We want to bid on the equipment tenders that public broadcasters and university film departments put out. They need a small motorized camera dolly for tabletops and smooth floors that runs straight, circles a subject or spins on the spot. One person sets that up by hand and drives it from a hand control 1.5 m away. It must also push freely by hand. Plan on 500 a year, at a works cost under 450 euros.

It carries a 10 kg camera on a 3/8-16 screw. The camera's centre of mass sits 50 to 80 mm above its base, and that base may be at most 70 mm off the table. They want at least 15 degrees of tilt either way, and the tilt lock must hold 5 N m. A locked wheel heading must hold 2 N m. It should reach 100 mm/s, climb a 1 in 20 ramp fully loaded and park there without chocks. While rolling, nothing may hang lower than 5 mm, because of taped cables. Give it an hour and a half of running per charge, from the 19 V adapters with 5.5 x 2.1 plugs that they already own. Ready to use, without camera, it should weigh under 4 kg and fit a 520 x 520 mm case tray with the wheels straight. Accessories need ISO 1222 threads, 1/4-20 and 3/8-16, and there should be an adjustable holder for a small monitor.

It lives indoors on dusty studio floors. The tenders score repair, so their own technicians must be able to change wheels and worn drive parts with hand tools. We have CNC mills, lathes, a router, a sheet laser and an assembly bench. Around us are anodisers, platers, foundries, sheet-metal and welding shops, plastic and rubber moulders, a printing bureau and a board assembler.

**Design reasoning**

**What 10 kg asks of a table machine**

The camera weighs 98 N and I allow 35 N for the dolly, so 133 N rolls. On the 1 in 20 ramp gravity takes 6.6 N and rolling drag, at 0.03, another 4.0 N. That makes 10.6 N at the tread. The tilt lock's 5 N m is the same camera sitting 50 mm off balance.

**Getting the camera under 70 mm**

Skate wheels are cheap, quiet and replaceable anywhere, but they are 64 mm high. Put under a 10 mm plate, they lift its top to at least 74 mm, which already fails. A 40 mm wheel fits, but on a 2 mm table joint it needs a push of 0.48 of its load, against 0.37 for the 64 mm wheel.

So the wheels stand through the plate, whose top is only 24 mm up, and the camera sits between them at 58 mm. Three wheels always touch an uneven table; a fourth would rock. They stand about 376, 378 and 313 mm apart, nearly as far as the tray allows. A camera 50 mm off to the side, tilted 20 degrees that way on a 1 in 20 slope, then keeps its weight 78 - 55 - 6 = 17 mm inside the wheel line. On arms about 33 mm shorter, with 255 mm between the outer two wheels, only 7 mm would remain. The stem wheel carries most, 45% of the camera.

The plate is 6061, 10 mm thick. Beside the 110 x 70 mm window, 45.5 mm of its width remains. Taken as a 343 mm beam of that section throughout, it sags 100 x 343³ / (48 x 69,000 x 3,792) = 0.32 mm. A 6 mm plate would sag 4.6 times as much and couldn't hold the 8 mm deep brake pocket.

**Wheels that point anywhere and stay there**

Castors trail, and swing round when the dolly reverses. Instead, each wheel stands centred in a drum that turns in an 82 mm bore. An acetal washer under the plate takes the weight, and a red ring with a pointer keeps the drum in, over a scale of 2 degree marks.

A radial M5 thumbscrew with an acetal tip locks the drum by pressing it against the far side of its bore. With friction of 0.12 at both places, 2 N m needs 2 / (2 x 0.12 x 0.041) = 203 N. Fingers reach that with about 0.2 N m.

To circle a subject, all three axle lines must meet at it. A laser pointer on a small post looks along the axle. Its two pegs drop into the cheek holes of any turret, and a magnet holds it. The pegs have 0.125 mm of play over 20 mm, or 9 mm either way at 1.5 m.

**Tilting about the camera, not under it**

With a hinge at deck height, about 50 mm up, a camera balanced 80 mm above its base sits 88 mm over the hinge. At 20 degrees it pulls 98 x 0.088 x sin 20 = 2.9 N m. I put the tilt axis 106 mm up, near the camera's own centre, and the pull drops to 1.1 N m. No shaft can run there, so two rockers carry curved tongues in grooved supports.

An M5 lever clamps one tongue at a radius of 67.5 mm, where 5 N m is 74 N. With 0.8 N m on the lever the stud pulls about 800 N, and two faces at 0.15 hold 240 N. The camera screw is captive. Its 30 mm head is reached through the window.

**Driving one tyre**

A motor on the axle would need a clutch for pushing by hand. Its 45 mm can would also span 9.5 to 54.5 mm above the floor, straight through the plate when the wheel steers. A roller on the upper part of the tyre avoids both: the motor sits above the plate and swings up by hand to free the wheel.

The ramp needs 10.6 N x 0.032 m = 0.34 N m at the wheel. I rate the drive at 0.5 N m and limit the current so that it stalls at 0.65. Through the 64:24 ratio that is 0.24 N m at the roller, about half of the gearmotor's 0.45. At 11.1 V its 118 rpm becomes 109, or 41 rpm at the wheel. After losses I count on 230 degrees a second, which is 128 mm/s.

The roller's 5 mm thick polyurethane tyre is the spring. Squeezed 1.2 mm it presses with an estimated 33 N, and with 24 to 44 N as the wheel runs out. The roller runs in a 6800 bearing ahead of the gearbox. Its tyre overhangs that bearing by 32 mm, so the gearbox's own bearings must steady the other end. The swing clamp must hold 33 N x 14 mm + 20 N x 19 mm = 0.84 N m, or 1.0 at the high side of the run-out. Lightly pinched it should hold 1.2.

**Parking**

A red thumbwheel, trapped in the plate's edge, winds a rubber-padded foot down on an M6 stud. After 5.9 turns it presses with about 50 N. Raised, its nubs are 5.7 mm off the floor.

**The hand control and its lead**

Radio would need one battery in the hand and another on the dolly. A lead lets one pack feed control and motor: 11.1 V x 0.6 Ah = 6.7 Wh, against 3.5 W. The control has a speed knob and a forward-off-reverse switch, and its charger takes 17 to 24 V. The lead is about 1.8 m long, with a coupler on the way and keyed plugs at control and motor. No wire enters the plate, so the turrets turn freely. Turret B stops short of a full turn while the motor is on.

**Making 500 sets**

A casting would still need its bores and faces machined, so the plate is routed from stock and anodised. Cheeks, rockers, supports and motor bracket are milled with open outlines; drums, roller and motor housing are turned. The thrust washers of turrets and brake are laser-cut acetal.

The cost aim settles the control's case. If moulds for it cost 20,000 euros, that is 40 euros on each of the first year's sets, so I take a stock enclosure with machined openings. Its battery cover is printed in nylon. The brake pad gets a mould of its own, a simple two-plate one. Wheels, bearings, gearmotor, laser, tilt lever and the monitor's friction arm are bought.

**Assembly and repair**

Each wheel set is built between its cheeks and screwed to its drum. The drum enters the plate from below and the ring closes it from above. Brake, platform, sight, motor and control follow. To change a wheel, a technician undoes four screws under its drum, lifts the wheel set up through the ring, slackens the axle's set screws and pulls the cheeks off. On turret B the motor comes off first. The roller draws off with its tyre after one set screw.

**Against the brief**

- Straight, circling, spinning: the turrets reach the headings; a spin about the camera screw takes 52 of the 181 degrees that turret B has that way. How true the dolly runs on headings set by eye is to be tested.
- Camera base: met, 58 mm.
- Tilt: met for the platform, 20 degrees each way. A camera base that is both wider than 110 mm and deeper than about 70 mm meets the supports sooner, and a lens that hangs well below the base meets the plate. At 15 degrees the base, 48 mm from the tilt axis, still clears the supports' rounded corners at 77 x cos 15 - 23 x sin 15 - 20 = 48.4 mm on paper; those 0.4 mm are to be checked with 10 kg on the deck. A long lens level with the base then meets the table (106 - 48 x cos 15) / sin 15 = 230 mm from the camera screw. Which lenses must tilt that far is a question for the buyer. Tilt lock, 5 N m: met by calculation.
- Heading lock, 2 N m: to be tested. The drum runs in grease and finger force leaves little spare.
- Payload, 10 kg: the plate's sag is small by estimate; the whole path from camera screw to wheels is to be tested. A camera 50 mm off to the side leaves its weight about 30 mm inside the wheel line, and 17 mm when it is also tilted that way on a slope. It stands on paper, but a push or a taped cable eats into that, so it is to be tip-tested in those positions.
- Speed: met by calculation, 128 mm/s at 11.1 V. There is no encoder, so speed varies with load and battery. At 9 V, near the end of a charge, the same sum leaves 104 mm/s, so that is to be measured under full load.
- Ramp: torque met. Grip is to be tested; on the camera's weight alone the driven wheel needs friction of 0.39.
- Slip: at the low side of the run-out the roller may slip at about 0.6 N m, just before the motor stalls.
- Parking: to be tested. The foot stands close to the stem wheel and takes most of its 50 N off it, so with a light camera or none that wheel lifts before the foot presses fully.
- Floor clearance: met for the dolly, 5.7 mm, or 6.7 with the foot wound right up. The lead still trails on the floor, until radio replaces it.
- Running time: 6.7 / 3.5 = 1.9 hours on paper; 1.5 to be tested. Adapter: met, 19 V is within the charger's 17 to 24 V and the jack is 5.5 x 2.1. With radio, both batteries must last that long and charge from those adapters.
- Mass: 3.6 kg estimated for the model. The radio and the second battery eat into the 0.4 kg left, so the changed dolly is to be weighed.
- Tray: met, 480 x 513 mm with the motor on; the control lies in the free corner beside the stem.
- Control distance: missed on a long orbit, where the lead winds round the subject; run straight from the motor it reaches about 1.8 m. A radio control must replace the lead, at the price of a second battery, and the motor must stop when the link drops. Where the receiver, the motor's bridge and that battery sit on the dolly has to be worked out.
- Pushing by hand: met with the roller up, 4 mm clear of the tyre; the drag is then the 4 N above.
- Threads: met, three tapped holes each of 1/4-20 and 3/8-16 in the plate.
- Monitor holder: open. The friction arm adjusts, but only 3 mm of its 1/4-20 stud stands out of the head, little over two turns. It needs a longer stud or a thinner head.
- Dust: the bearings have shields only; to be tested.
- Repair with hand tools: met, for wheels and roller as described; the gearmotor comes out once the roller, the cap, the threaded sleeve and four M3 screws are off.
- Works cost: not costed. Skate wheels, the stock case and a single motor serve it, but radio adds to it, so it must be priced before we bid.

The model that follows still has the lead. That holds up its release, because it spoils the orbit.

design.py (build123d, millimetres) builds the pieces and their assembly, and ends with product, the parts list, where each made piece names the folder of its shop programs. Its other words: bodies: what moves as one, the first standing still; joins: how the copies of a body hold; joints: a tree, each at 0 in the pose drawn; after: joints that move first; holds_by: the pair that keeps a setting, or hand, or load; stops: copies that meet at the end of a range; couples: gears, screws, belts and cables; rolls: how it runs on the floor; cables: drawn only; order: each copy with the way it comes from, and how far; show: about six seconds of the product at work; comes_out: pulls right out; along: threaded on before the wire is fixed; beside: lies by the product; carries: the load of its use; yearly: how many are made in a year; spec: the ratings, loads, sizes and flows of such a product; drives: what moves each axis; tools: tool points with their payload. Part 1 of 3:

FILE: design.py
"""Three-wheeled skater dolly for a camera, with a friction motor on one wheel and a wired remote."""

from functools import cache
from math import asin, atan2, cos, degrees, hypot, radians, sin, sqrt, tan

from build123d import *


# Threads and holes
QUARTER, THREE_EIGHTHS = 6.35, 9.525  # 1/4-20 and 3/8-16 UNC, the tripod threads of ISO 1222
PITCH = {3: 0.5, 4: 0.7, 5: 0.8, 6: 1, QUARTER: 1.27, THREE_EIGHTHS: 1.5875}
TAP_DRILL = {3: 2.5, 4: 3.3, 5: 4.2, 6: 5, QUARTER: 5.1, THREE_EIGHTHS: 8}
CLEAR = {3: 3.4, 4: 4.5, 5: 5.5, QUARTER: 7, THREE_EIGHTHS: 10.5}
CBORE_D, CBORE_DEPTH = 8, 4.5  # for M4 cap screws
NARROW_CBORE_D = 7.5
CSK_D = 6.8  # for M3 countersunk screws
EDGE_BREAK, LEAD_IN, CHAMFER, THREAD_LEAD, WIDE_CHAMFER = 0.3, 0.4, 0.5, 0.7, 1
PIN_ROOM, PIN_GRIP = 0.3, 0.02  # under a dowel in its blind hole, and how much smaller the hole that holds it is reamed
SLIP = 0.03  # the play of a dowel or spigot in the piece that comes off it

# Wheels
WHEEL_D, WHEEL_W, HUB_D, TYRE_W = 64, 24, 42, 22
AXLE_Z = WHEEL_D / 2
BEARING_BORE, BEARING_D, BEARING_W, BEARING_LAND = 8, 22, 7, 12.5  # 608
SPACER_D, SPACER_BORE, SPACER_L = 12, 8.1, WHEEL_W - 2 * BEARING_W
SHIM_T, THIN_SHIM_T, HUB_GRIP = 1.2, 0.5, 0.08
AXLE_SPRING = (16, 8.4, 0.5)  # a wave washer, 1.7 high when free and 0.7 as fitted, presses inner rings and spacer against the other cheek, so that no wheel has end play
CHEEK_GAP = WHEEL_W + 2 * SHIM_T
AXLE_D, AXLE_SEAT_L, AXLE_END, AXLE_END_D = 7.99, CHEEK_GAP - 0.2, 6, 5.97
AXLE_NECK_D, AXLE_NECK_L, AXLE_SCREW = 4, 5.6, 5  # the set screws seat in the necks

# Plate
PLATE_Z, PLATE_T, PLATE_EDGE = 14, 10, 0.8
PLATE_TOP = PLATE_Z + PLATE_T
TURRETS = {"A": (0, 0), "B": (360, 109), "C": (320, -201)}
BOSS_R, BORE_D, BLEND_R = 53, 82, 18
ARM_W, ARM_ANGLE = 77, {"B": 50, "C": -70}
STEM_FAR, STEM_NEAR, KINK_X, KINK_ANGLE, FORK_X = 33, -82.5, 89, 30, 314
LOCK_ANGLE = {"A": -90, "B": 0, "C": 0}
LOCK_THREAD = 5
TICK_STEP, TICK_DEPTH, TICK_R, SHORT_TICK, LONG_TICK = 2, 0.2, 45, 2, 3.5
LABEL_AT, LABEL_L, LABEL_W, LABEL_DEPTH = (84, 19.5), 70, 14, 1
HOLE_GRID, STEM_HOLES, FORK_HOLES_X, B_HOLES_Y, C_HOLES_Y = 20, (72, -3.5), 281.5, 24.5, -74.5
ACCESSORY_ROWS = {QUARTER: 0, THREE_EIGHTHS: -HOLE_GRID}
ACCESSORY_GROUPS = [(STEM_HOLES[0] + HOLE_GRID, STEM_HOLES[0], STEM_HOLES[1]), *((FORK_HOLES_X, FORK_HOLES_X + HOLE_GRID, y) for y in (B_HOLES_Y, C_HOLES_Y))]
TAPPED_AT = {size: [(x, y + row) for x, _, y in ACCESSORY_GROUPS] for size, row in ACCESSORY_ROWS.items()}
PLAIN_AT = {size: [(x, y + row) for _, x, y in ACCESSORY_GROUPS] for size, row in ACCESSORY_ROWS.items()}
ACCESSORY_CBORE, ACCESSORY_CBORE_DEPTH = {QUARTER: 12, THREE_EIGHTHS: 20}, 6

# Turrets
THRUST_T, END_FLOAT = 0.5, 0.2
FLANGE_D, FLANGE_T, DRUM_D = 96, 5, BORE_D - 0.09  # f7 once it is hard-anodised; it runs in grease
THRUST_D, THRUST_BORE = FLANGE_D - 1, BORE_D + 0.4
DRUM_Z = PLATE_Z - THRUST_T - FLANGE_T
DRUM_H = PLATE_TOP + END_FLOAT - DRUM_Z
FLOOR_Z = 21
SLOT_L, SLOT_R = 62, 7
RING_D, RING_BORE, RING_T, RING_RIM, RING_RIM_DROP = 87, 65, 4, 2, 0.8
RING_SCREW_R, RING_THREAD_L = 36.5, 6
POINTER_L, POINTER_W = 2, 4
CHEEK_W, CHEEK_T, CHEEK_H, CHEEK_CORNER, CHEEK_SCREW_X = 30, 10, 18, 2, 10
CHEEK_Y, CHEEK_TOP = (CHEEK_GAP + CHEEK_T) / 2, FLOOR_Z + CHEEK_H
CHEEK_DOWEL, CHEEK_DOWEL_L, CHEEK_DOWEL_IN = 6, 10, 4.5
DRUM_DOWEL_HOLE = CHEEK_DOWEL + SLIP + 0.03  # with room for the hard coat
THUMB_THREAD_L, THUMB_NECK_D, THUMB_NECK_L, THUMB_COLLAR_D, THUMB_COLLAR_L, THUMB_HEAD_D, THUMB_HEAD_L = 13, 3.8, 2, 8, 3, 16, 6
TIP_D, TIP_T, TIP_SHANK_D, TIP_SHANK_L, TIP_HOLE_D = 4, 1.5, 2.58, 3, 2.5  # the shank bottoms, so the whole tip bears

# Tilting platform
PLATFORM_X, PLATFORM_Y, PLATFORM_W = 186.5, -25, 88
DECK_L, DECK_TOP, DECK_T, PAD_L, PAD_H = 90, 56.5, 5, 72, 1.5
KEEL_W, KEEL_H = 36, 6
DECK_SCREW_Y, DECK_SCREW_Z, DECK_THREAD_L = 12, 50.5, 12
TILT_Z, TILT_RANGE = 106, 20
ROCKER_T, ROCKER_R, TONGUE_W, TONGUE_H, TONGUE_SPAN = 10, 72, 9, 5, 31
TONGUE_R = ROCKER_R - TONGUE_W / 2
SUPPORT_T, SUPPORT_W, SUPPORT_H, SUPPORT_CORNER, SUPPORT_SCREW_Y, SUPPORT_THREAD_L = 10, 86, 25, 20, 35, 8
GROOVE_DEPTH, GROOVE_PLAY, TILT_FLOAT, LEVER_THREAD = 4.5, 0.05, 0.4, 5
DOWEL, DOWEL_L, DOWEL_HOLE_L, SUPPORT_DOWEL_Y = 4, 10, 5.5, 20
SUPPORT_REACH = DECK_L / 2 + ROCKER_T + TONGUE_H - GROOVE_DEPTH + SUPPORT_T / 2
SUPPORT_X = (PLATFORM_X - SUPPORT_REACH - TILT_FLOAT, PLATFORM_X + SUPPORT_REACH)
WINDOW_L, WINDOW_W, WINDOW_R = 110, 70, 7
CAMERA_SCREW_PROUD = 5.5
# The camera screw is captive: once its thread has passed the deck's tapped land, its neck turns free there, and its head draws a camera down at any heading
CAMERA_LAND, CAMERA_BORE = 4.5, 10
CAMERA_HEAD_D, CAMERA_HEAD_T, CAMERA_NECK_D, CAMERA_NECK_L = 30, 7, 7.4, CAMERA_LAND + 0.5
LEVER_L, LEVER_ANGLE, LEVER_WASHER_T = 40, 45, 1

# Parking brake
BRAKE_AT, BRAKE_THREAD, BRAKE_MOUTH_ANGLE = (88.5, -72.5), 6, -105
THUMBWHEEL_D, THUMBWHEEL_T, THUMBWHEEL_RIM, THUMBWHEEL_DISH = 30, 4.3, 2.5, 0.5
BRAKE_WASHER_D, BRAKE_WASHER_BORE, BRAKE_WASHER_T = 11, 6.4, 1  # it lies in the dish and takes the thrust, so that the rim stays clear of the cover
THUMBWHEEL_HUB, THUMBWHEEL_HUB_L, THUMBWHEEL_PLAY = 10, 1.8, 0.08
WHEEL_POCKET_D, WHEEL_POCKET_H = 31, 5
COVER_X, COVER_FAR, COVER_T, COVER_R, COVER_GAP, COVER_HOLE_D = (70, 110), -51, 3, 4, 0.15, 7.5
COVER_SCREWS = [(74.5, -55.5), (105.5, -55.5), (105.5, -78)]
GUIDE_AT, GUIDE_D, GUIDE_L, GUIDE_HOLE_D = [(65, -58.5), (114, -72)], 4, 22, 4.1  # the greased pins still fill their holes when the foot is down
FOOT_X, FOOT_FAR, FOOT_Z, FOOT_T, FOOT_R = (59, 119), -42, 9, 4, 4
STUD_L = 20  # a set screw, its socket flush with the foot's underside
BRAKE_PAD_X, BRAKE_PAD_Y, BRAKE_PAD_T, BRAKE_PAD_CUT = (71, 117), (-69, -44), 2.5, 6
NUB_D, NUB_H, NUB_PITCH, NUB_ROWS, NUB_SQUEEZE = 3.5, 0.8, 9, 5, 0.2

# Motor unit: it stands on a cheek, with its axis along the axle
POST_TOP, POST_CBORE_DEPTH, PIVOT_Z, PIVOT_D, PIVOT_PLAY, PIVOT_THREAD_L = 64, 4, 51, 18, 0.03, 9
POST_KEY_HOLE_D = 4  # lets a key down to the axle screw
ROLLER_TYRE_D, ROLLER_TYRE_W, ROLLER_ANGLE = 24, 12, 42
# The roller's soft tyre is the drive's spring. A thumb's 10 N on the motor squeezes it with 33 N, however worn the tyres are, and the clamp keeps that.
# With 0.2 of run-out it presses with 24 to 44 N; the rated torque needs 20 N.
ROLLER_SQUEEZE = 1.2
ROLLER_DISTANCE = (WHEEL_D + ROLLER_TYRE_D) / 2 - ROLLER_SQUEEZE
MOTOR_X, MOTOR_Z = ROLLER_DISTANCE * cos(radians(ROLLER_ANGLE)), AXLE_Z + ROLLER_DISTANCE * sin(radians(ROLLER_ANGLE))
MOTOR_AT = (MOTOR_X, MOTOR_Z - PIVOT_Z)
MOTOR_ARM_T, MOTOR_ARM_D, MOTOR_ARM_HUB_R, MOTOR_ARM_FLOAT, MOTOR_ARM_BLEND = 10, 37, 12.5, 0.2, 5
PIVOT_COLLAR_D, PIVOT_COLLAR_L, PIVOT_WASHER = 22, 5.5, (20, 5.3, 1.5)
MOTOR_ARM_Y = CHEEK_GAP / 2 + CHEEK_T + PIVOT_COLLAR_L
CLAMP_Z, CLAMP_EAR_TOP, CLAMP_SLIT, CLAMP_THREAD_L = 12.5, 17, 1.5, 13.5
CLAMP_KNOB_D, CLAMP_KNOB_L, CLAMP_COLLAR_L, CLAMP_STUD_L = 20, 10, 1.5, 25
SWING_LIFT, SWING_DROP = 25, 20  # degrees up, and down: the lower stop lets the roller follow 5 mm of wear
STOP_PIN, STOP_PIN_L, STOP_PIN_IN = 3, 16, 6  # it stands in the arm, and meets the post's side at both ends of the swing
STOP_R, STOP_ANGLE = (CHEEK_W + STOP_PIN) / 2 / cos(radians(SWING_LIFT + SWING_DROP) / 2), (SWING_DROP - SWING_LIFT) / 2
STOP_AT = (STOP_R * cos(radians(STOP_ANGLE)), STOP_R * sin(radians(STOP_ANGLE)))
GEARBOX_D, GEARBOX_L, GEARBOX_PILOT_D, GEARBOX_PILOT_L, GEARBOX_SCREW_R = 36, 40.5, 22, 2, 14  # 36 mm planetary gearbox with three stages
DC_MOTOR_D, DC_MOTOR_L, SHAFT_D, SHAFT_L, SHAFT_FLAT = 35, 30, 6, 22, 0.5
GEARBOX_SCREW_ANGLE = 65
NOSE_BEARING_BORE, NOSE_BEARING_D, NOSE_BEARING_W, NOSE_BEARING_LAND = 10, 19, 5, 12.9  # 6800
NOSE_SPIGOT, NOSE_LIP, NOSE_LIP_D, NOSE_FLANGE_T, NOSE_SEAT_Z = 22, 1, 17, 2.5, 14.5
NOSE_BEARING_SEAT, NOSE_RECESS_Z = NOSE_BEARING_D - 0.02, NOSE_SEAT_Z - GEARBOX_PILOT_L - 0.2  # N7
CAN_D, CAN_BORE, SLEEVE_L, MOTOR_CAP_T, MOTOR_CAP_EDGE = 45, 41, 86, 3, 2
CAN_THREAD, CAN_PITCH, CAN_THREAD_L, CAN_RELIEF_D, CAN_RELIEF_L, SLEEVE_THREAD_L, CAN_HOLLOW_D = 42, 1, 7.5, 40.4, 2, 10, 36.4
CAP_SEAT_D, CAP_SEAT_L, CAP_SPIGOT_L, CAP_PLAY, CAP_HOLLOW_D, CAP_SCREW_Z, CAP_SCREW_ANGLES = 41.4, 9, 8, 0.08, 28, 4, (90, 210, 330)  # the cap goes on without turning
MOTOR_HEADER, MOTOR_HEADER_Y, MOTOR_COIL_R = (6, 4.5, 6), 10.5, 11  # the motor's own keyed socket, and the coil of the 100 mm lead that plugs into it
ROLLER_END_D, ROLLER_END_L, ROLLER_SEAT_D, ROLLER_COLLAR_D, ROLLER_COLLAR_L = 18, 6, 14, 12.5, 2.5
ROLLER_Y = -ROLLER_TYRE_W / 2 - ROLLER_END_L
ROLLER_SHOULDER = MOTOR_ARM_Y + NOSE_LIP - ROLLER_Y
ROLLER_JOURNAL_D = NOSE_BEARING_BORE - 0.01  # g6: the roller draws out once its set screw is slack
ROLLER_BORE, ROLLER_BORE_L, ROLLER_SCREW_Z = SHAFT_D + 0.02, 15, ROLLER_SHOULDER - 5.5

# Laser sight
SIGHT_PIVOT_Z, SIGHT_POST_TOP, SIGHT_SLOT_Z, SIGHT_GAP = 58, 66, 50, 1
PEG_D, PEG_L, PEG_IN = 3.175, 12.7, 6  # the pegs slide into the core of any cheek's M4 holes
MAGNET_D, MAGNET_T, MAGNET_HOLE_D = 6, 3, 6.1  # it holds on to the axle screw
SIGHT_TONGUE_W, SIGHT_TONGUE_Z, SIGHT_WASHER_GAP, SIGHT_PIN, SIGHT_RANGE = 9, 53, 0.7, 3, 14.5
WING_W, WING_ROOT_Z, WING_TIP_Z, SIGHT_HEAD_TOP = 52, 80, 86, 89
LASER_D, LASER_L, LASER_Z, LASER_AHEAD = 10, 46, 74.5, 26
LASER_BORE, SIGHT_PIN_BORE, PEG_HOLE_D = LASER_D + 0.1, SIGHT_PIN + 0.05, 3.15
SIGHT_BAR_Z, SIGHT_BAR_T, SIGHT_BAR_R, PILLAR_L = 95, 4, 1.5, 16
PILLAR_HOLE_L = SIGHT_HEAD_TOP + PILLAR_L - SIGHT_BAR_Z - SIGHT_BAR_T + PIN_ROOM

# Accessory arm
ARM_LINK_L, ARM_HUB_D, ARM_HUB_T, ARM_ROD_D, ARM_SOCKET_D, ARM_SOCKET_L, ARM_BALL_D = 40, 18, 12, 10, 16, 20, 11
ARM_DISC_D, ARM_DISC_T, ARM_BALL_H, ARM_STUD_L, ARM_HEAD_D, ARM_HEAD_T = 28, 5, 14, 6, 30, 8
ARM_ROD_L, ARM_SPIGOT = ARM_LINK_L + 1 - ARM_SOCKET_L, 6
ARM_HEADING, ARM_RISE, ARM_ROLL, ARM_BEND, ARM_TOP_HEADING, ARM_TOP_RISE = -35, 44, -153, -52, -34, 57

# Remote: x across, y toward the lead. Its case is a stock soft-sided hand-held enclosure, ordered with the openings and the name plate's recess machined
REMOTE_AT, REMOTE_ANGLE = (190, -291), 12
CASE_H, CASE_WALL, SHELL_L, SHELL_W, CASE_W, CASE_BOW_R, DRAFT = 28, 2, 108, 60, 75, 540, 1
CASE_MID, CASE_PLAY = CASE_H / 2, 0.15
END_LIP, END_OPENING = 4, 48
GRIP_L, GRIP_ROUND, GRIP_NECK_L, GRIP_NECK_T, GRIP_FLANGE_T, GRIP_FLANGE_H = 100, 6.5, 84, 3, 1.5, 10
END_CAP_T, END_CAP_CORNER = 2.5, 6
HOOK_X, HOOK_T, HOOK_L, HOOK_H = 11.2, 1.6, 2, 1.6
CASE_SCREWS = [(x, y) for x in (-17, 17) for y in (-33, 33)]
WELL_D, WELL_BOSS_D, WELL_FLOOR, SCREW_BOSS_D, SCREW_PILOT_D, SCREW_CLEAR_D, BOSS_ROOT_R = 6.2, 9, 2, 5.8, 2.3, 3.2, 0.5
BOARD_W, BOARD_L, BOARD_T, BOARD_Z, BOARD_R = 44, 76, 1.6, 16.5, 2
NOTCH_W, NOTCH_Y = 24, {-1: 26, 1: 33}  # at the near and the far end
BOARD_PLUGS = {"BT1": (6.5, -1), "J2": (-9.1, 1), "J3": (-4.5, -1), "J4": (9.1, 1), "J5": (0, 1)}  # x, and the end that it faces
BATTERY = (42, 52, 9.5)
# A cover boxes the battery in, leaves it room to swell, and keeps the board's pins off it; its collars sit on the screw bosses, under the board
BATTERY_PLAY, BATTERY_SWELL, BATTERY_WALL, BATTERY_NOTCH, COLLAR_D, COLLAR_BORE, COLLAR_PLAY = 0.5, 1.1, 1, (8, 7), 12, 9.6, 0.1
CASE_LABEL_X, CASE_LABEL_L, CASE_LABEL_W, CASE_LABEL_DEPTH = -19, 64, 12, 0.4
SOCKET_X, SOCKET_HOLE_D = 17.8, 8.1
SWITCH_BODY, ROCKER_HOLE, ROCKER_RELIEF = (19, 12.7), (19.8, 12.9), 1.6  # a 21 x 15 snap-in switch, and its cut-out for panels of 2 to 3 mm with relieved corners
SOCKET_L, SOCKET_FLAT, SWITCH_THROW, LAMP_X, LAMP_HOLE_D = 11, 3.4, 10, 4, 3
POT_BODY, POT_SHAFT_D, POT_L, POT_HOLE_D, POT_RANGE = (9.8, 12, 6.8), 6, 20, 7, 280  # 9 mm potentiometer
POT_PINS_Y, POT_LUG_X, POT_LUG_Y, POT_LUG_D = -7.5, 4.4, -0.5, 2  # from its shaft
KNOB_D, KNOB_H, KNOB_Z, KNOB_BORE, KNOB_BORE_L, KNOB_SCREW_Z = 12, 11, 28.7, POT_SHAFT_D + 0.1, 9.6, 5
COUPLER_AT, COUPLER_ANGLE, COUPLER_D, COUPLER_L, LEAD_D, WIRE_D = (54, -108.5), 6, 9, 23, 3, 1.1

UP = (Align.CENTER, Align.CENTER, Align.MIN)
DOWN = (Align.CENTER, Align.CENTER, Align.MAX)


# Features that many pieces share. Holes go in along -z of the current locations.

def bore(d, depth):
    Cylinder(d / 2, depth, align=DOWN, mode=Mode.SUBTRACT)


def blind_thread(size, length):
    bore(size, length)
    bore(TAP_DRILL[size], length + 3 * PITCH[size])


def countersink(d, hole):
    Cone(hole / 2, d / 2, (d - hole) / 2, align=DOWN, mode=Mode.SUBTRACT)


def facing(origin, outward):
    return Plane(origin=origin, z_dir=outward).location


def underside(points):
    return [facing((x, y, 0), (0, 0, -1)) for x, y in points]


def on_top(points, z):
    return [(x, y, z) for x, y in points]


def rims(part, z, *diameters):
    """The circular edges of these diameters at height z."""
    return [e for e in part.edges().filter_by(GeomType.CIRCLE) if abs(e.arc_center.Z - z) < 1e-4 and abs(e.normal().Z) > 0.99 and any(abs(2 * e.radius - d) < 1e-4 for d in diameters)]


def stack(*steps, z=0):
    """Round steps (diameter, length), one on the other."""
    for d, length in steps:
        with Locations((0, 0, z)):
            Cylinder(d / 2, length, align=UP)
        z += length


def ring(outside, inside, height):
    with BuildPart() as part:
        Cylinder(outside / 2, height, align=UP)
        Cylinder(inside / 2, height, align=UP, mode=Mode.SUBTRACT)
    return part.part


# Plate

def arm_edge(turret, side, x=None, y=None):
    """The point of an arm's left (1) or right (-1) edge at x or y; with neither, the one abreast of the turret."""
    angle = radians(ARM_ANGLE[turret])
    px, py = TURRETS[turret][0] - side * ARM_W / 2 * sin(angle), TURRETS[turret][1] + side * ARM_W / 2 * cos(angle)
    run = (x - px) / cos(angle) if x is not None else (y - py) / sin(angle) if y is not None else 0
    return px + run * cos(angle), py + run * sin(angle)


@cache
def plate_outline():
    with BuildSketch() as outline:
        Polygon((0, STEM_NEAR + KINK_X * tan(radians(KINK_ANGLE))), (KINK_X, STEM_NEAR),
                arm_edge("C", -1, y=STEM_NEAR), arm_edge("C", -1), arm_edge("C", 1), arm_edge("C", 1, x=FORK_X),
                arm_edge("B", -1, x=FORK_X), arm_edge("B", -1), arm_edge("B", 1), arm_edge("B", 1, y=STEM_FAR),
                (0, STEM_FAR), align=None)
        with Locations(*TURRETS.values()):
            Circle(BOSS_R)
        fillet(outline.edges().filter_by(GeomType.LINE).vertices(), BLEND_R)
    return outline.sketch


def brake_outline(x0, x1, far, radius):
    """A rounded rectangle that runs out at the stem's near edge."""
    with BuildSketch() as outline:
        with Locations(((x0 + x1) / 2, STEM_NEAR)):
            RectangleRounded(x1 - x0, 2 * (far - STEM_NEAR), radius)
    return outline.sketch


def wheel_pocket():
    with BuildSketch() as pocket:
        with Locations(Location(BRAKE_AT, BRAKE_MOUTH_ANGLE)):
            with Locations((WHEEL_POCKET_D / 4, 0)):
                SlotCenterToCenter(WHEEL_POCKET_D / 2, WHEEL_POCKET_D)
    return pocket.sketch


def tick(length):
    """One engraved mark of the scale: a vee groove along x."""
    with BuildPart() as part:
        with BuildSketch(Plane.YZ.offset(TICK_R - TICK_DEPTH / 2)):
            Polygon((0, -TICK_DEPTH), (TICK_DEPTH, 0), (-TICK_DEPTH, 0), align=None)
        extrude(amount=length + TICK_DEPTH)
    return part.part


SUPPORT_SCREWS = [(x, PLATFORM_Y + side * SUPPORT_SCREW_Y) for x in SUPPORT_X for side in (-1, 1)]
SUPPORT_DOWELS = [(x, PLATFORM_Y + side * SUPPORT_DOWEL_Y) for x in SUPPORT_X for side in (-1, 1)]


def lock_place(turret):
    """z points out along the thumbscrew, from the turret's axis."""
    return Pos(*TURRETS[turret], PLATE_T / 2) * Rot(0, 0, LOCK_ANGLE[turret]) * Rot(0, 90, 0)


def make_plate():
    marks = [Rot(0, 0, angle) * tick(SHORT_TICK if angle % 10 else LONG_TICK) for angle in range(0, 360, TICK_STEP)]
    with BuildPart() as part:
        extrude(plate_outline(), PLATE_T)
        chamfer(part.edges().group_by(Axis.Z)[0] + part.edges().group_by(Axis.Z)[-1], PLATE_EDGE)
        with Locations(*on_top(TURRETS.values(), PLATE_T)):
            bore(BORE_D, PLATE_T)
        chamfer(rims(part, 0, BORE_D) + rims(part, PLATE_T, BORE_D), LEAD_IN)
        with Locations(*(lock_place(turret) * Pos(0, 0, BOSS_R) for turret in TURRETS)):
            bore(LOCK_THREAD, BOSS_R - BORE_D / 2 + 1)

        # window and support fixings
        with BuildSketch():
            with Locations((PLATFORM_X, PLATFORM_Y)):
                RectangleRounded(WINDOW_L, WINDOW_W, WINDOW_R)
        extrude(amount=PLATE_T, mode=Mode.SUBTRACT)
        with Locations(*underside(SUPPORT_SCREWS)):
            bore(CLEAR[4], PLATE_T)
            bore(CBORE_D, CBORE_DEPTH)
        with Locations(*underside(SUPPORT_DOWELS)):
            bore(DOWEL + SLIP, PLATE_T)

        # accessory holes
        for size in ACCESSORY_ROWS:
            with Locations(*underside(TAPPED_AT[size])):
                bore(size, PLATE_T)
            with Locations(*underside(PLAIN_AT[size])):
                bore(CLEAR[size], PLATE_T)
                bore(ACCESSORY_CBORE[size], ACCESSORY_CBORE_DEPTH)

        # brake
        extrude(Pos(0, 0, PLATE_T) * brake_outline(*COVER_X, COVER_FAR, COVER_R), -COVER_T, mode=Mode.SUBTRACT)
        extrude(Pos(0, 0, PLATE_T - COVER_T) * wheel_pocket(), -WHEEL_POCKET_H, mode=Mode.SUBTRACT)
        for points, d in (([BRAKE_AT], THUMBWHEEL_HUB), (COVER_SCREWS, 3), (GUIDE_AT, GUIDE_HOLE_D)):
            with Locations(*underside(points)):
                bore(d, PLATE_T)

        # name plate recess and the three scales
        with BuildSketch(Plane.XY.offset(PLATE_T)):
            with Locations(LABEL_AT):
                SlotOverall(LABEL_L, LABEL_W)
        extrude(amount=-LABEL_DEPTH, mode=Mode.SUBTRACT)
        with Locations(*on_top(TURRETS.values(), PLATE_T)):
            add(marks, mode=Mode.SUBTRACT)
    return part.part


# Turrets: the wheel rolls along x, its axle lies along y

CHEEK_SCREWS = [(x, y) for y in (-CHEEK_Y, CHEEK_Y) for x in (-CHEEK_SCREW_X, CHEEK_SCREW_X)]
CHEEK_DOWELS = [(0, -CHEEK_Y), (0, CHEEK_Y)]
RING_SCREWS = [(RING_SCREW_R * cos(radians(a)), RING_SCREW_R * sin(radians(a))) for a in range(0, 360, 90)]


def make_drum():
    with BuildPart() as part:
        stack((FLANGE_D, FLANGE_T), (DRUM_D, DRUM_H - FLANGE_T))
        chamfer(rims(part, 0, FLANGE_D), PLATE_EDGE)
        chamfer(rims(part, DRUM_H, DRUM_D), LEAD_IN)
        with Locations((0, 0, DRUM_H)):
            bore(RING_BORE, DRUM_Z + DRUM_H - FLOOR_Z)
        with BuildSketch():
            RectangleRounded(SLOT_L, CHEEK_GAP, SLOT_R)
        extrude(amount=DRUM_H, mode=Mode.SUBTRACT)
        with Locations(*underside(CHEEK_SCREWS)):
            bore(CLEAR[4], DRUM_H)
        with Locations(*underside(CHEEK_DOWELS)):
            bore(DRUM_DOWEL_HOLE, DRUM_H)
        with Locations(*underside(CHEEK_SCREWS + CHEEK_DOWELS)):
            bore(NARROW_CBORE_D, CBORE_DEPTH)
        with Locations(*on_top(RING_SCREWS, DRUM_H)):
            blind_thread(3, RING_THREAD_L)
    return part.part


def make_thrust_washer():
    return ring(THRUST_D, THRUST_BORE, THRUST_T)


def ring_outline():
    with BuildSketch() as outline:
        Circle(RING_D / 2)
        Polygon((RING_D / 2 - POINTER_L, -POINTER_W), (RING_D / 2 + POINTER_L, 0), (RING_D / 2 - POINTER_L, POINTER_W), align=None)
        fillet(outline.vertices().sort_by(Axis.X)[-1], 0.5)
        fillet([v for v in outline.vertices() if abs(v.Y) > 1 and v.X > 0], 2.5)
    return outline.sketch


def make_ring():
    with BuildPart() as part:
        extrude(ring_outline(), RING_T - RING_RIM_DROP)
        Cylinder(RING_D / 2 - RING_RIM, RING_T, align=UP)
        with Locations((0, 0, RING_T)):
            bore(RING_BORE, RING_T)
        chamfer(rims(part, RING_T, RING_D - 2 * RING_RIM, RING_BORE), EDGE_BREAK)
        with Locations(*on_top(RING_SCREWS, RING_T)):
            bore(CLEAR[3], RING_T)
            countersink(CSK_D, CLEAR[3])
    return part.part


def cheek_outline():
    with BuildSketch() as outline:
        Rectangle(CHEEK_W, CHEEK_H, align=(Align.CENTER, Align.MIN))
        fillet(outline.vertices().group_by(Axis.Y)[-1], CHEEK_CORNER)
    return outline.sketch


def make_cheek():
    with BuildPart() as part:
        extrude(Plane.XZ * cheek_outline(), CHEEK_T / 2, both=True)
        with Locations(facing((0, CHEEK_T / 2, AXLE_Z - FLOOR_Z), (0, 1, 0))):
            bore(AXLE_END, CHEEK_T)
        with Locations(*underside([(-CHEEK_SCREW_X, 0), (CHEEK_SCREW_X, 0)])):
            bore(4, CHEEK_H)
        with Locations(*underside([(0, 0)])):
            bore(CHEEK_DOWEL - PIN_GRIP, CHEEK_DOWEL_IN + PIN_ROOM)
        with Locations((0, 0, CHEEK_H)):
            bore(AXLE_SCREW, CHEEK_TOP - AXLE_Z)
    return part.part


def make_axle():
    with BuildPart() as part:
        Cylinder(AXLE_D / 2, AXLE_SEAT_L)
        Cylinder(AXLE_END_D / 2, CHEEK_GAP + 2 * CHEEK_T)
        chamfer([e for side in (-1, 1) for e in rims(part, side * AXLE_SEAT_L / 2, AXLE_D) + rims(part, side * (CHEEK_GAP / 2 + CHEEK_T), AXLE_END_D)], EDGE_BREAK)
        with BuildSketch(*(Plane.XY.offset(y - AXLE_NECK_L / 2) for y in (-CHEEK_Y, CHEEK_Y))):
            Circle(AXLE_D / 2)
            Circle(AXLE_NECK_D / 2, mode=Mode.SUBTRACT)
        extrude(amount=AXLE_NECK_L, mode=Mode.SUBTRACT)
    return part.part


def make_spacer():
    with BuildPart() as part:
        Cylinder(SPACER_D / 2, SPACER_L, align=UP)
        Cylinder(SPACER_BORE / 2, SPACER_L, align=UP, mode=Mode.SUBTRACT)
        chamfer(rims(part, 0, SPACER_D) + rims(part, SPACER_L, SPACER_D), EDGE_BREAK)
    return part.part


def make_wheel_hub():
    with BuildPart() as part:
        Cylinder(HUB_D / 2, TYRE_W)
        Cylinder(BEARING_D / 2 + 2.5, WHEEL_W)
        Cylinder(BEARING_D / 2 - 1.5, WHEEL_W, mode=Mode.SUBTRACT)
        with Locations(*(facing((0, 0, side * WHEEL_W / 2), (0, 0, side)) for side in (-1, 1))):
            bore(BEARING_D - HUB_GRIP, BEARING_W)
        with BuildSketch():
            Circle(HUB_D / 2 - 2)
            Circle(HUB_D / 2 - 6, mode=Mode.SUBTRACT)
            with PolarLocations(HUB_D / 2 - 4, 12):
                Rectangle(8, 2, mode=Mode.SUBTRACT)
        extrude(amount=WHEEL_W, both=True, mode=Mode.SUBTRACT)
    return part.part


def make_wheel_tyre():
    with BuildPart() as part:
        with BuildSketch(Plane.XZ):
            with BuildLine():
                ThreePointArc((HUB_D / 2, -TYRE_W / 2), (WHEEL_D / 2, 0), (HUB_D / 2, TYRE_W / 2))
                Line((HUB_D / 2, TYRE_W / 2), (HUB_D / 2, -TYRE_W / 2))
            make_face()
        revolve(axis=Axis.Z)
    return part.part


def make_thumbscrew():
    with BuildPart() as part:
        stack((LOCK_THREAD, THUMB_THREAD_L), (THUMB_NECK_D, THUMB_NECK_L), (THUMB_COLLAR_D, THUMB_COLLAR_L), (THUMB_HEAD_D, THUMB_HEAD_L))
        head = THUMB_THREAD_L + THUMB_NECK_L + THUMB_COLLAR_L
        chamfer(rims(part, 0, LOCK_THREAD) + rims(part, head, THUMB_HEAD_D) + rims(part, head + THUMB_HEAD_L, THUMB_HEAD_D), CHAMFER)
        with Locations(*underside([(0, 0)])):
            bore(TIP_HOLE_D, TIP_SHANK_L)
    return part.part


def make_lock_tip():
    with BuildPart() as part:
        stack((TIP_D, TIP_T), (TIP_SHANK_D, TIP_SHANK_L))
        chamfer(rims(part, TIP_T + TIP_SHANK_L, TIP_SHANK_D), EDGE_BREAK)
    return part.part


# Platform: supports and rockers lie across x, with their tongues and grooves along y

def arc_band(radius, width, span):
    """A strip of an arc under the tilt axis, which is the sketch's origin."""
    with BuildSketch() as band:
        Circle(radius + width / 2)
        Circle(radius - width / 2, mode=Mode.SUBTRACT)
        Polygon((0, 0), *((side * 2 * radius * tan(radians(span)), -2 * radius) for side in (-1, 1)), align=None, mode=Mode.INTERSECT)
    return band.sketch


def support_outline():
    with BuildSketch() as outline:
        Rectangle(SUPPORT_W, SUPPORT_H, align=(Align.CENTER, Align.MIN))
        fillet(outline.vertices().group_by(Axis.Y)[-1], SUPPORT_CORNER)
    return outline.sketch


def stop_slot(radius, width, pin, start, travel):
    """A curved slot whose ends stop a pin after its travel, in degrees."""
    play = degrees((width - pin) / 2 / radius)
    with BuildLine() as middle:
        CenterArc((0, 0), radius, start + play, travel - 2 * play)
    with BuildSketch() as slot:
        SlotArc(middle.edge(), width)
    return slot.sketch


def tilt_slot():
    return stop_slot(TONGUE_R, CLEAR[LEVER_THREAD], LEVER_THREAD, -90 - TILT_RANGE, 2 * TILT_RANGE)


def groove_outline():
    with BuildSketch() as outline:
        add(arc_band(TONGUE_R, TONGUE_W + 2 * GROOVE_PLAY, 45))
        fillet(outline.vertices(), 4)
    return outline.sketch


def make_support():
    axis = Plane.YZ * Pos(0, TILT_Z - PLATE_TOP, SUPPORT_T / 2)
    with BuildPart() as part:
        extrude(Plane.YZ * support_outline(), SUPPORT_T / 2, both=True)
        extrude(axis * groove_outline(), GROOVE_DEPTH, dir=(-1, 0, 0), mode=Mode.SUBTRACT)
        extrude(axis * tilt_slot(), SUPPORT_T, dir=(-1, 0, 0), mode=Mode.SUBTRACT)
        with Locations(*underside([(0, -SUPPORT_SCREW_Y), (0, SUPPORT_SCREW_Y)])):
            blind_thread(4, SUPPORT_THREAD_L)
        with Locations(*underside([(0, -SUPPORT_DOWEL_Y), (0, SUPPORT_DOWEL_Y)])):
            bore(DOWEL - PIN_GRIP, DOWEL_HOLE_L)
    return part.part


def rocker_outline():
    with BuildSketch() as outline:
        Circle(ROCKER_R)
        with Locations((0, DECK_TOP - TILT_Z)):
            Rectangle(PLATFORM_W, ROCKER_R, align=(Align.CENTER, Align.MAX), mode=Mode.INTERSECT)
    return outline.sketch


def tongue_outline():
    with BuildSketch() as outline:
        add(arc_band(TONGUE_R, TONGUE_W, TONGUE_SPAN))
        fillet(outline.vertices(), 1)
    return outline.sketch


def make_rocker():
    """The origin is on the tilt axis, in the face that meets the deck."""
    with BuildPart() as part:
        extrude(Plane.YZ * rocker_outline(), ROCKER_T, dir=(1, 0, 0))
        extrude(Plane.YZ.offset(ROCKER_T) * tongue_outline(), TONGUE_H, dir=(1, 0, 0))
        with Locations(*(facing((ROCKER_T, y, DECK_SCREW_Z - TILT_Z), (1, 0, 0)) for y in (-DECK_SCREW_Y, DECK_SCREW_Y))):
            bore(CLEAR[4], ROCKER_T)
            bore(NARROW_CBORE_D, CBORE_DEPTH)
        with Locations(facing((ROCKER_T, 0, DECK_SCREW_Z - TILT_Z), (1, 0, 0))):
            bore(DOWEL + SLIP, ROCKER_T)
        with Locations(facing((ROCKER_T + TONGUE_H, 0, -TONGUE_R), (1, 0, 0))):
            bore(LEVER_THREAD, ROCKER_T + TONGUE_H)
    return part.part


KEEL_Z = DECK_TOP - DECK_T - KEEL_H


def make_deck():
    with BuildPart() as part:
        Box(DECK_L, KEEL_W, KEEL_H, align=UP)
        with Locations((0, 0, KEEL_H)):
            Box(DECK_L, PLATFORM_W, DECK_T, align=UP)
            Box(PAD_L, PLATFORM_W, DECK_T + PAD_H, align=UP)
        with Locations((0, 0, KEEL_H + DECK_T + PAD_H)):
            bore(THREE_EIGHTHS, KEEL_H + DECK_T + PAD_H)
            bore(CAMERA_BORE, KEEL_H + DECK_T + PAD_H - CAMERA_LAND)
        for side in (-1, 1):
            with Locations(*(facing((side * DECK_L / 2, y, DECK_SCREW_Z - KEEL_Z), (side, 0, 0)) for y in (-DECK_SCREW_Y, DECK_SCREW_Y))):
                blind_thread(4, DECK_THREAD_L)
            with Locations(facing((side * DECK_L / 2, 0, DECK_SCREW_Z - KEEL_Z), (side, 0, 0))):
                bore(DOWEL - PIN_GRIP, DOWEL_HOLE_L)
    return part.part


CAMERA_SCREW_L = KEEL_H + DECK_T + PAD_H + CAMERA_SCREW_PROUD


def make_camera_screw():
    with BuildPart() as part:
        stack((CAMERA_HEAD_D, CAMERA_HEAD_T), (CAMERA_NECK_D, CAMERA_NECK_L), (THREE_EIGHTHS, CAMERA_SCREW_L - CAMERA_NECK_L), z=-CAMERA_HEAD_T)
        chamfer(rims(part, CAMERA_SCREW_L, THREE_EIGHTHS), WIDE_CHAMFER)
        chamfer(rims(part, 0, CAMERA_HEAD_D) + rims(part, -CAMERA_HEAD_T, CAMERA_HEAD_D), CHAMFER)
    return part.part


def make_lever():
    with BuildPart() as part:
        stack((LEVER_THREAD, 16), (10, 4), (13, 16), z=-16)
        fillet(rims(part, 20, 13), 2.5)
        for x, z, across, high in ((0, 14, 10, 9), (LEVER_L / 2, 19, 8, 6.5), (LEVER_L, 24.5, 6, 5)):
            with BuildSketch(Plane.YZ.offset(x)):
                with Locations((0, z)):
                    RectangleRounded(across, high, 2)
        loft()
        with Locations((LEVER_L, 0, 24.5)):
            Sphere(4.6)
        stack((5, 1.5), z=20)
    return part.part


# Parking brake: cover, foot and pad keep the plate's x and y

def cover_outline():
    return brake_outline(COVER_X[0] + COVER_GAP, COVER_X[1] - COVER_GAP, COVER_FAR - COVER_GAP, COVER_R) & plate_outline()


def make_brake_cover():
    with BuildPart() as part:
        extrude(cover_outline(), COVER_T)
        chamfer(part.edges().group_by(Axis.Z)[-1], CHAMFER)
        with Locations(*on_top([BRAKE_AT], COVER_T)):
            bore(COVER_HOLE_D, COVER_T)
        with Locations(*on_top(COVER_SCREWS, COVER_T)):
            bore(CLEAR[3], COVER_T)
            countersink(CSK_D, CLEAR[3])
    return part.part


def make_thumbwheel():
    with BuildPart() as part:
        stack((THUMBWHEEL_HUB - THUMBWHEEL_PLAY, THUMBWHEEL_HUB_L), (THUMBWHEEL_D, THUMBWHEEL_T), z=-THUMBWHEEL_HUB_L)
        chamfer(rims(part, 0, THUMBWHEEL_D) + rims(part, THUMBWHEEL_T, THUMBWHEEL_D), CHAMFER)
        chamfer(rims(part, -THUMBWHEEL_HUB_L, THUMBWHEEL_HUB - THUMBWHEEL_PLAY), EDGE_BREAK)
        with Locations((0, 0, THUMBWHEEL_T)):
            bore(THUMBWHEEL_D - 2 * THUMBWHEEL_RIM, THUMBWHEEL_DISH)
            bore(BRAKE_THREAD, THUMBWHEEL_T + THUMBWHEEL_HUB_L)
    return part.part


def make_brake_washer():
    return ring(BRAKE_WASHER_D, BRAKE_WASHER_BORE, BRAKE_WASHER_T)


def foot_outline():
    with BuildSketch() as outline:
        add(brake_outline(*FOOT_X, FOOT_FAR, FOOT_R) & plate_outline())
        fillet([outline.vertices().group_by(Axis.X)[k].sort_by(Axis.Y)[0] for k in (0, -1)], FOOT_R)
    return outline.sketch


def make_brake_foot():
    with BuildPart() as part:
        extrude(foot_outline(), FOOT_T)
        with Locations(*on_top([BRAKE_AT], FOOT_T)):
            bore(BRAKE_THREAD, FOOT_T)
        with Locations(*on_top(GUIDE_AT, FOOT_T)):
            bore(GUIDE_D - PIN_GRIP, FOOT_T)
    return part.part


def make_brake_pad():
    (x0, x1), (y0, y1) = BRAKE_PAD_X, BRAKE_PAD_Y
    nubs = [(x0 + 5 + NUB_PITCH * (column + row % 2 / 2), y1 - 4 - row * NUB_PITCH / 2) for row in range(NUB_ROWS) for column in range(row // 4, 5 - row % 2)]
    with BuildPart() as part:
        with BuildSketch() as outline:
            Polygon((x0, y0 + BRAKE_PAD_CUT / 2), (x0 + BRAKE_PAD_CUT, y0), (x1, y0), (x1, y1), (x0, y1), align=None)
            fillet(outline.vertices(), 2)
        extrude(amount=-BRAKE_PAD_T, taper=3)
        with Locations(*on_top(nubs, -BRAKE_PAD_T)):
            Cone(NUB_D / 2 - 0.5, NUB_D / 2, NUB_H, align=DOWN)
    return part.part


# Motor unit

def make_motor_post():
    height, pivot = POST_TOP - CHEEK_TOP, PIVOT_Z - CHEEK_TOP
    with BuildPart() as part:
        Box(CHEEK_W, CHEEK_T, height, align=UP)
        with Locations(facing((0, CHEEK_T / 2, pivot), (0, 1, 0))):
            stack((PIVOT_COLLAR_D, PIVOT_COLLAR_L), (PIVOT_D - PIVOT_PLAY, MOTOR_ARM_T + MOTOR_ARM_FLOAT))
        chamfer(part.edges().group_by(Axis.Y)[-1], LEAD_IN)
        with Locations(facing((0, CHEEK_T / 2 + PIVOT_COLLAR_L + MOTOR_ARM_T + MOTOR_ARM_FLOAT, pivot), (0, 1, 0))):
            blind_thread(5, PIVOT_THREAD_L)
        with Locations((-CHEEK_SCREW_X, 0, height), (CHEEK_SCREW_X, 0, height)):
            bore(CLEAR[4], height)
            bore(NARROW_CBORE_D, POST_CBORE_DEPTH)
        with Locations((0, 0, height)):
            bore(POST_KEY_HOLE_D, height)
    return part.part


GEARBOX_SCREWS = [(GEARBOX_SCREW_R * cos(radians(GEARBOX_SCREW_ANGLE + a)), GEARBOX_SCREW_R * sin(radians(GEARBOX_SCREW_ANGLE + a))) for a in range(0, 360, 90)]


def motor_arm_outline():
    """Hub and motor seat, joined by a tangent below and by the clamp's ear above."""
    below = atan2(MOTOR_AT[1], MOTOR_X) - asin((MOTOR_ARM_D / 2 - MOTOR_ARM_HUB_R) / hypot(*MOTOR_AT))
    tangent = [(x + r * sin(below), y - r * cos(below)) for (x, y), r in (((0, 0), MOTOR_ARM_HUB_R), (MOTOR_AT, MOTOR_ARM_D / 2))]
    with BuildSketch() as outline:
        Polygon((-MOTOR_ARM_HUB_R, 0), *tangent, (MOTOR_X, CLAMP_EAR_TOP), (-MOTOR_ARM_HUB_R, CLAMP_EAR_TOP), align=None)
        Circle(MOTOR_ARM_HUB_R)
        with Locations(MOTOR_AT):
            Circle(MOTOR_ARM_D / 2)
        fillet([v for v in outline.vertices() if 0 < v.X < MOTOR_X and v.Y > 0], MOTOR_ARM_BLEND)
    return outline.sketch


def make_motor_arm():
    """The origin is on the pivot, in the face toward the motor; z points to the wheel."""
    with BuildPart() as part:
        extrude(motor_arm_outline(), MOTOR_ARM_T)
        with Locations((0, 0, MOTOR_ARM_T)):
            bore(PIVOT_D, MOTOR_ARM_T)
        with Locations((*STOP_AT, MOTOR_ARM_T)):
            bore(STOP_PIN - PIN_GRIP, STOP_PIN_IN + PIN_ROOM)
        with Locations((*MOTOR_AT, MOTOR_ARM_T)):
            bore(NOSE_SPIGOT, MOTOR_ARM_T)
            with Locations(*GEARBOX_SCREWS):
                bore(CLEAR[3], MOTOR_ARM_T)
        with Locations(facing((-MOTOR_ARM_HUB_R, CLAMP_Z, MOTOR_ARM_T / 2), (-1, 0, 0))):
            bore(CLEAR[4], MOTOR_ARM_HUB_R)
            blind_thread(4, MOTOR_ARM_HUB_R + CLAMP_THREAD_L)
        Box(CLAMP_SLIT, CLAMP_EAR_TOP, MOTOR_ARM_T, align=(Align.CENTER, Align.MIN, Align.MIN), mode=Mode.SUBTRACT)
    return part.part


NOSE_L = MOTOR_ARM_T + NOSE_FLANGE_T + CAN_THREAD_L


def make_motor_nose():
    with BuildPart() as part:
        stack((NOSE_SPIGOT - SLIP, MOTOR_ARM_T), (CAN_D, NOSE_FLANGE_T), (CAN_RELIEF_D, CAN_RELIEF_L), (CAN_THREAD, CAN_THREAD_L - CAN_RELIEF_L))
        chamfer(rims(part, 0, NOSE_SPIGOT - SLIP) + rims(part, MOTOR_ARM_T, CAN_D), CHAMFER)
        chamfer(rims(part, NOSE_L, CAN_THREAD), THREAD_LEAD)
        with Locations((0, 0, NOSE_L)):
            bore(CAN_HOLLOW_D, NOSE_L - NOSE_SEAT_Z)
            bore(GEARBOX_PILOT_D + SLIP, NOSE_L - NOSE_RECESS_Z)
            bore(NOSE_BEARING_SEAT, NOSE_L - NOSE_LIP)
            bore(NOSE_LIP_D, NOSE_L)
        chamfer(rims(part, NOSE_RECESS_Z, NOSE_BEARING_SEAT), LEAD_IN)
        with Locations(*on_top(GEARBOX_SCREWS, NOSE_L)):
            bore(CLEAR[3], NOSE_L)
    return part.part


def cap_screw_places(z):
    """z points out of the can."""
    return [Rot(0, 0, angle) * Pos(CAN_D / 2, 0, z - CAP_SCREW_Z) * Rot(0, 90, 0) for angle in CAP_SCREW_ANGLES]


def make_motor_sleeve():
    with BuildPart() as part:
        Cylinder(CAN_D / 2, SLEEVE_L, align=UP)
        Cylinder(CAN_BORE / 2, SLEEVE_L, align=UP, mode=Mode.SUBTRACT)
        with Locations(*underside([(0, 0)])):
            bore(CAN_THREAD, SLEEVE_THREAD_L)
        with Locations((0, 0, SLEEVE_L)):
            bore(CAP_SEAT_D, CAP_SEAT_L)
        chamfer(rims(part, 0, CAN_D) + rims(part, SLEEVE_L, CAN_D, CAP_SEAT_D), EDGE_BREAK)
        with Locations(*cap_screw_places(SLEEVE_L)):
            bore(CLEAR[3], CAN_D - CAN_BORE)
    return part.part


def socket_hole():
    """A D-hole, whose flat keeps the socket from turning."""
    with BuildSketch() as hole:
        Circle(SOCKET_HOLE_D / 2)
        with Locations((SOCKET_FLAT + 0.1, 0)):
            Rectangle(SOCKET_HOLE_D, SOCKET_HOLE_D, align=(Align.MIN, Align.CENTER), mode=Mode.SUBTRACT)
        fillet([v for v in hole.vertices() if v.X > 0], 1.3)
    return hole.sketch


def make_motor_cap():
    with BuildPart() as part:
        stack((CAP_SEAT_D - CAP_PLAY, CAP_SPIGOT_L), (CAN_D, MOTOR_CAP_T), z=-CAP_SPIGOT_L)
        chamfer(rims(part, -CAP_SPIGOT_L, CAP_SEAT_D - CAP_PLAY), CHAMFER)
        fillet(rims(part, MOTOR_CAP_T, CAN_D), MOTOR_CAP_EDGE)
        Cylinder(CAP_HOLLOW_D / 2, CAP_SPIGOT_L, align=DOWN, mode=Mode.SUBTRACT)
        extrude(socket_hole(), MOTOR_CAP_T, dir=(0, 0, 1), mode=Mode.SUBTRACT)
        with Locations(*cap_screw_places(0)):
            bore(3, (CAN_D - CAP_HOLLOW_D) / 2 + 1)
    return part.part


ROLLER_L = ROLLER_SHOULDER + NOSE_BEARING_W + 0.5


def make_roller():
    collar = ROLLER_SHOULDER - ROLLER_COLLAR_L
    with BuildPart() as part:
        stack((ROLLER_END_D, ROLLER_END_L), (ROLLER_SEAT_D, collar - ROLLER_END_L), (ROLLER_COLLAR_D, ROLLER_COLLAR_L), (ROLLER_JOURNAL_D, ROLLER_L - ROLLER_SHOULDER))
        chamfer(rims(part, 0, ROLLER_END_D) + rims(part, collar, ROLLER_SEAT_D) + rims(part, ROLLER_L, ROLLER_JOURNAL_D), CHAMFER)
        with Locations((0, 0, ROLLER_L)):
            bore(ROLLER_BORE, ROLLER_BORE_L)
        with Locations(facing((ROLLER_SEAT_D / 2, 0, ROLLER_SCREW_Z), (1, 0, 0))):
            bore(3, ROLLER_SEAT_D / 2)
    return part.part


def make_roller_tyre():
    with BuildPart() as part:
        Cylinder(ROLLER_TYRE_D / 2, ROLLER_TYRE_W, align=UP)
        Cylinder(ROLLER_SEAT_D / 2, ROLLER_TYRE_W, align=UP, mode=Mode.SUBTRACT)
    return part.part


def make_gearmotor():
    with BuildPart() as part:
        stack((GEARBOX_PILOT_D, GEARBOX_PILOT_L), (GEARBOX_D, GEARBOX_L), (DC_MOTOR_D, DC_MOTOR_L), (11, 3), z=-GEARBOX_PILOT_L)
        with Locations((0, MOTOR_HEADER_Y, GEARBOX_L + DC_MOTOR_L)):
            Box(*MOTOR_HEADER, align=UP)
        with Locations((0, MOTOR_HEADER_Y, GEARBOX_L + DC_MOTOR_L + 1.5)):
            Box(MOTOR_HEADER[0] - 1, MOTOR_HEADER[1] - 1, MOTOR_HEADER[2], align=UP, mode=Mode.SUBTRACT)
        with Locations(*underside(GEARBOX_SCREWS)):
            bore(3, 7)
        with Locations(facing((0, 0, -GEARBOX_PILOT_L), (0, 0, -1))):
            bore(SHAFT_D + 0.06, 14)
    return part.part


def make_gearmotor_shaft():
    with BuildPart() as part:
        stack((SHAFT_D, SHAFT_L + 12), z=-SHAFT_L)
        with Locations((SHAFT_D / 2 - SHAFT_FLAT, 0, -SHAFT_L)):
            Box(SHAFT_D, SHAFT_D, 14, align=(Align.MIN, Align.CENTER, Align.MIN), mode=Mode.SUBTRACT)
    return part.part


def make_knob_screw():
    top = CLAMP_COLLAR_L + CLAMP_KNOB_L
    with BuildPart() as part:
        stack((4, CLAMP_STUD_L), (8, CLAMP_COLLAR_L), (CLAMP_KNOB_D, CLAMP_KNOB_L), z=-CLAMP_STUD_L)
        fillet(rims(part, top, CLAMP_KNOB_D), 4.5)
        fillet(rims(part, CLAMP_COLLAR_L, CLAMP_KNOB_D), 3)
        with PolarLocations(CLAMP_KNOB_D / 2 + 1.2, 8):
            Cylinder(2.5, top, align=UP, mode=Mode.SUBTRACT)
    return part.part

# Laser sight: the origins of post and head are on its pivot, which lies along x

def sight_post_outline():
    with BuildSketch() as outline:
        with Locations((0, CHEEK_TOP - SIGHT_PIVOT_Z)):
            Rectangle(CHEEK_W, SIGHT_POST_TOP - CHEEK_TOP, align=(Align.CENTER, Align.MIN))
        with Locations((0, SIGHT_SLOT_Z - SIGHT_PIVOT_Z)):
            RectangleRounded(SIGHT_TONGUE_W + 2 * SIGHT_WASHER_GAP, CHEEK_W, 2.5, align=(Align.CENTER, Align.MIN), mode=Mode.SUBTRACT)
    return outline.sketch


def make_sight_post():
    with BuildPart() as part:
        extrude(Plane.XZ * sight_post_outline(), CHEEK_T / 2, both=True)
        with Locations(facing((0, 0, CHEEK_TOP - SIGHT_PIVOT_Z), (0, 0, -1))):
            bore(MAGNET_HOLE_D, MAGNET_T)
        with Locations(*(facing((x, 0, CHEEK_TOP - SIGHT_PIVOT_Z), (0, 0, -1)) for x in (-CHEEK_SCREW_X, CHEEK_SCREW_X))):
            bore(PEG_HOLE_D, PEG_IN + PIN_ROOM)
        with Locations(facing((CHEEK_W / 2, 0, 0), (1, 0, 0))):
            bore(SIGHT_PIN_BORE, CHEEK_W)
    return part.part


def sight_head_outline():
    shoulder = SIGHT_POST_TOP + SIGHT_GAP
    half = [(SIGHT_TONGUE_W / 2, SIGHT_TONGUE_Z), (SIGHT_TONGUE_W / 2, shoulder), (CHEEK_W / 2, shoulder), (CHEEK_W / 2, WING_ROOT_Z), (WING_W / 2, WING_TIP_Z), (WING_W / 2, SIGHT_HEAD_TOP)]
    with BuildSketch() as outline:
        Polygon(*((x, z - SIGHT_PIVOT_Z) for x, z in half), *((-x, z - SIGHT_PIVOT_Z) for x, z in reversed(half)), align=None)
        fillet([v for v in outline.vertices() if abs(v.Y + SIGHT_PIVOT_Z - WING_ROOT_Z) < 0.1], 3)
    return outline.sketch


def make_sight_head():
    with BuildPart() as part:
        extrude(Plane.XZ * sight_head_outline(), CHEEK_T / 2, both=True)
        with Locations(facing((0, CHEEK_T / 2, LASER_Z - SIGHT_PIVOT_Z), (0, 1, 0))):
            bore(LASER_BORE, CHEEK_T)
        with Locations(facing((CHEEK_W / 2, 0, LASER_Z - SIGHT_PIVOT_Z), (1, 0, 0))):
            bore(3, CHEEK_W / 2)
        with Locations(facing((SIGHT_TONGUE_W / 2, 0, 0), (1, 0, 0))):
            bore(SIGHT_PIN - PIN_GRIP, SIGHT_TONGUE_W)
        with Locations(*on_top([(-CHEEK_SCREW_X, 0), (CHEEK_SCREW_X, 0)], SIGHT_HEAD_TOP - SIGHT_PIVOT_Z)):
            bore(DOWEL - PIN_GRIP, PILLAR_HOLE_L)
    return part.part


def make_sight_bar():
    with BuildPart() as part:
        with BuildSketch():
            RectangleRounded(CHEEK_W, CHEEK_T, SIGHT_BAR_R)
            with Locations((-CHEEK_SCREW_X, 0), (CHEEK_SCREW_X, 0)):
                Circle((DOWEL - PIN_GRIP) / 2, mode=Mode.SUBTRACT)
        extrude(amount=SIGHT_BAR_T)
    return part.part


def make_laser():
    with BuildPart() as part:
        stack((LASER_D, LASER_L - 5))
        with Locations((0, 0, LASER_L - 5)):
            Cone(LASER_D / 2, 2.5, 5, align=UP)
        fillet(rims(part, 0, LASER_D), 1.5)
        with Locations((0, 0, LASER_L)):
            bore(2.5, 3)
    return part.part


# Accessory arm: a bought friction arm with a ball stud at each end

def make_arm_stud():
    with BuildPart() as part:
        Sphere(ARM_BALL_D / 2)
        stack((4.5, ARM_BALL_H - ARM_DISC_T - 1.5), (9, 1.5), (QUARTER, ARM_DISC_T + ARM_STUD_L))
    return part.part


def make_arm_disc():
    with BuildPart() as part:
        Cylinder(ARM_DISC_D / 2, ARM_DISC_T, align=UP)
        chamfer(part.edges().filter_by(GeomType.CIRCLE), 0.6)
        with PolarLocations(ARM_DISC_D / 2 + 0.4, 24):
            Cylinder(0.9, ARM_DISC_T, align=UP, mode=Mode.SUBTRACT)
        Cylinder(QUARTER / 2, ARM_DISC_T, align=UP, mode=Mode.SUBTRACT)
    return part.part


def make_arm_head():
    with BuildPart() as part:
        Cylinder(ARM_HEAD_D / 2, ARM_HEAD_T, align=UP)
        fillet(part.edges().filter_by(GeomType.CIRCLE), 3)
        Cylinder(QUARTER / 2, ARM_HEAD_T, align=UP, mode=Mode.SUBTRACT)
    return part.part


def make_arm_link():
    with BuildPart() as part:
        Cylinder(ARM_HUB_D / 2, ARM_HUB_T)
        chamfer(part.edges().filter_by(GeomType.CIRCLE), 0.8)
        with Locations(Rot(0, 90, 0)):
            stack((ARM_ROD_D, ARM_ROD_L), (ARM_SPIGOT, ARM_SPIGOT))
        Cylinder(2.5, ARM_HUB_T, mode=Mode.SUBTRACT)
    return part.part


def make_arm_socket():
    with BuildPart() as part:
        stack((ARM_SOCKET_D, ARM_SOCKET_L), z=1 - ARM_SOCKET_L)
        chamfer(rims(part, 1 - ARM_SOCKET_L, ARM_SOCKET_D), 2.5)
        chamfer(rims(part, 1, ARM_SOCKET_D), 1)
        Sphere(ARM_BALL_D / 2, mode=Mode.SUBTRACT)
        with Locations(facing((0, 0, 1 - ARM_SOCKET_L), (0, 0, -1))):
            bore(ARM_SPIGOT, ARM_SPIGOT + 1)
    return part.part


def make_arm_knob():
    with BuildPart() as part:
        stack((5, 2 * ARM_HUB_T), (12, 9), z=-2 * ARM_HUB_T)
        with BuildSketch(Plane.XY.offset(9)):
            SlotOverall(24, 6)
            Circle(6)
        extrude(amount=7, taper=5)
    return part.part


# Remote

def shell_plan(inset):
    """A shell's outline at the parting, with its bowed sides."""
    half_w, half_l = SHELL_W / 2 - inset, SHELL_L / 2 - inset
    with BuildSketch() as plan:
        radius = CASE_BOW_R - CASE_W / 2 + half_w
        end = half_w - radius + sqrt(radius ** 2 - half_l ** 2)
        with BuildLine():
            for side in (1, -1):
                ThreePointArc((side * end, -side * half_l), (side * half_w, 0), (side * end, side * half_l))
                Line((side * end, side * half_l), (-side * end, side * half_l))
        make_face()
    return plan.sketch
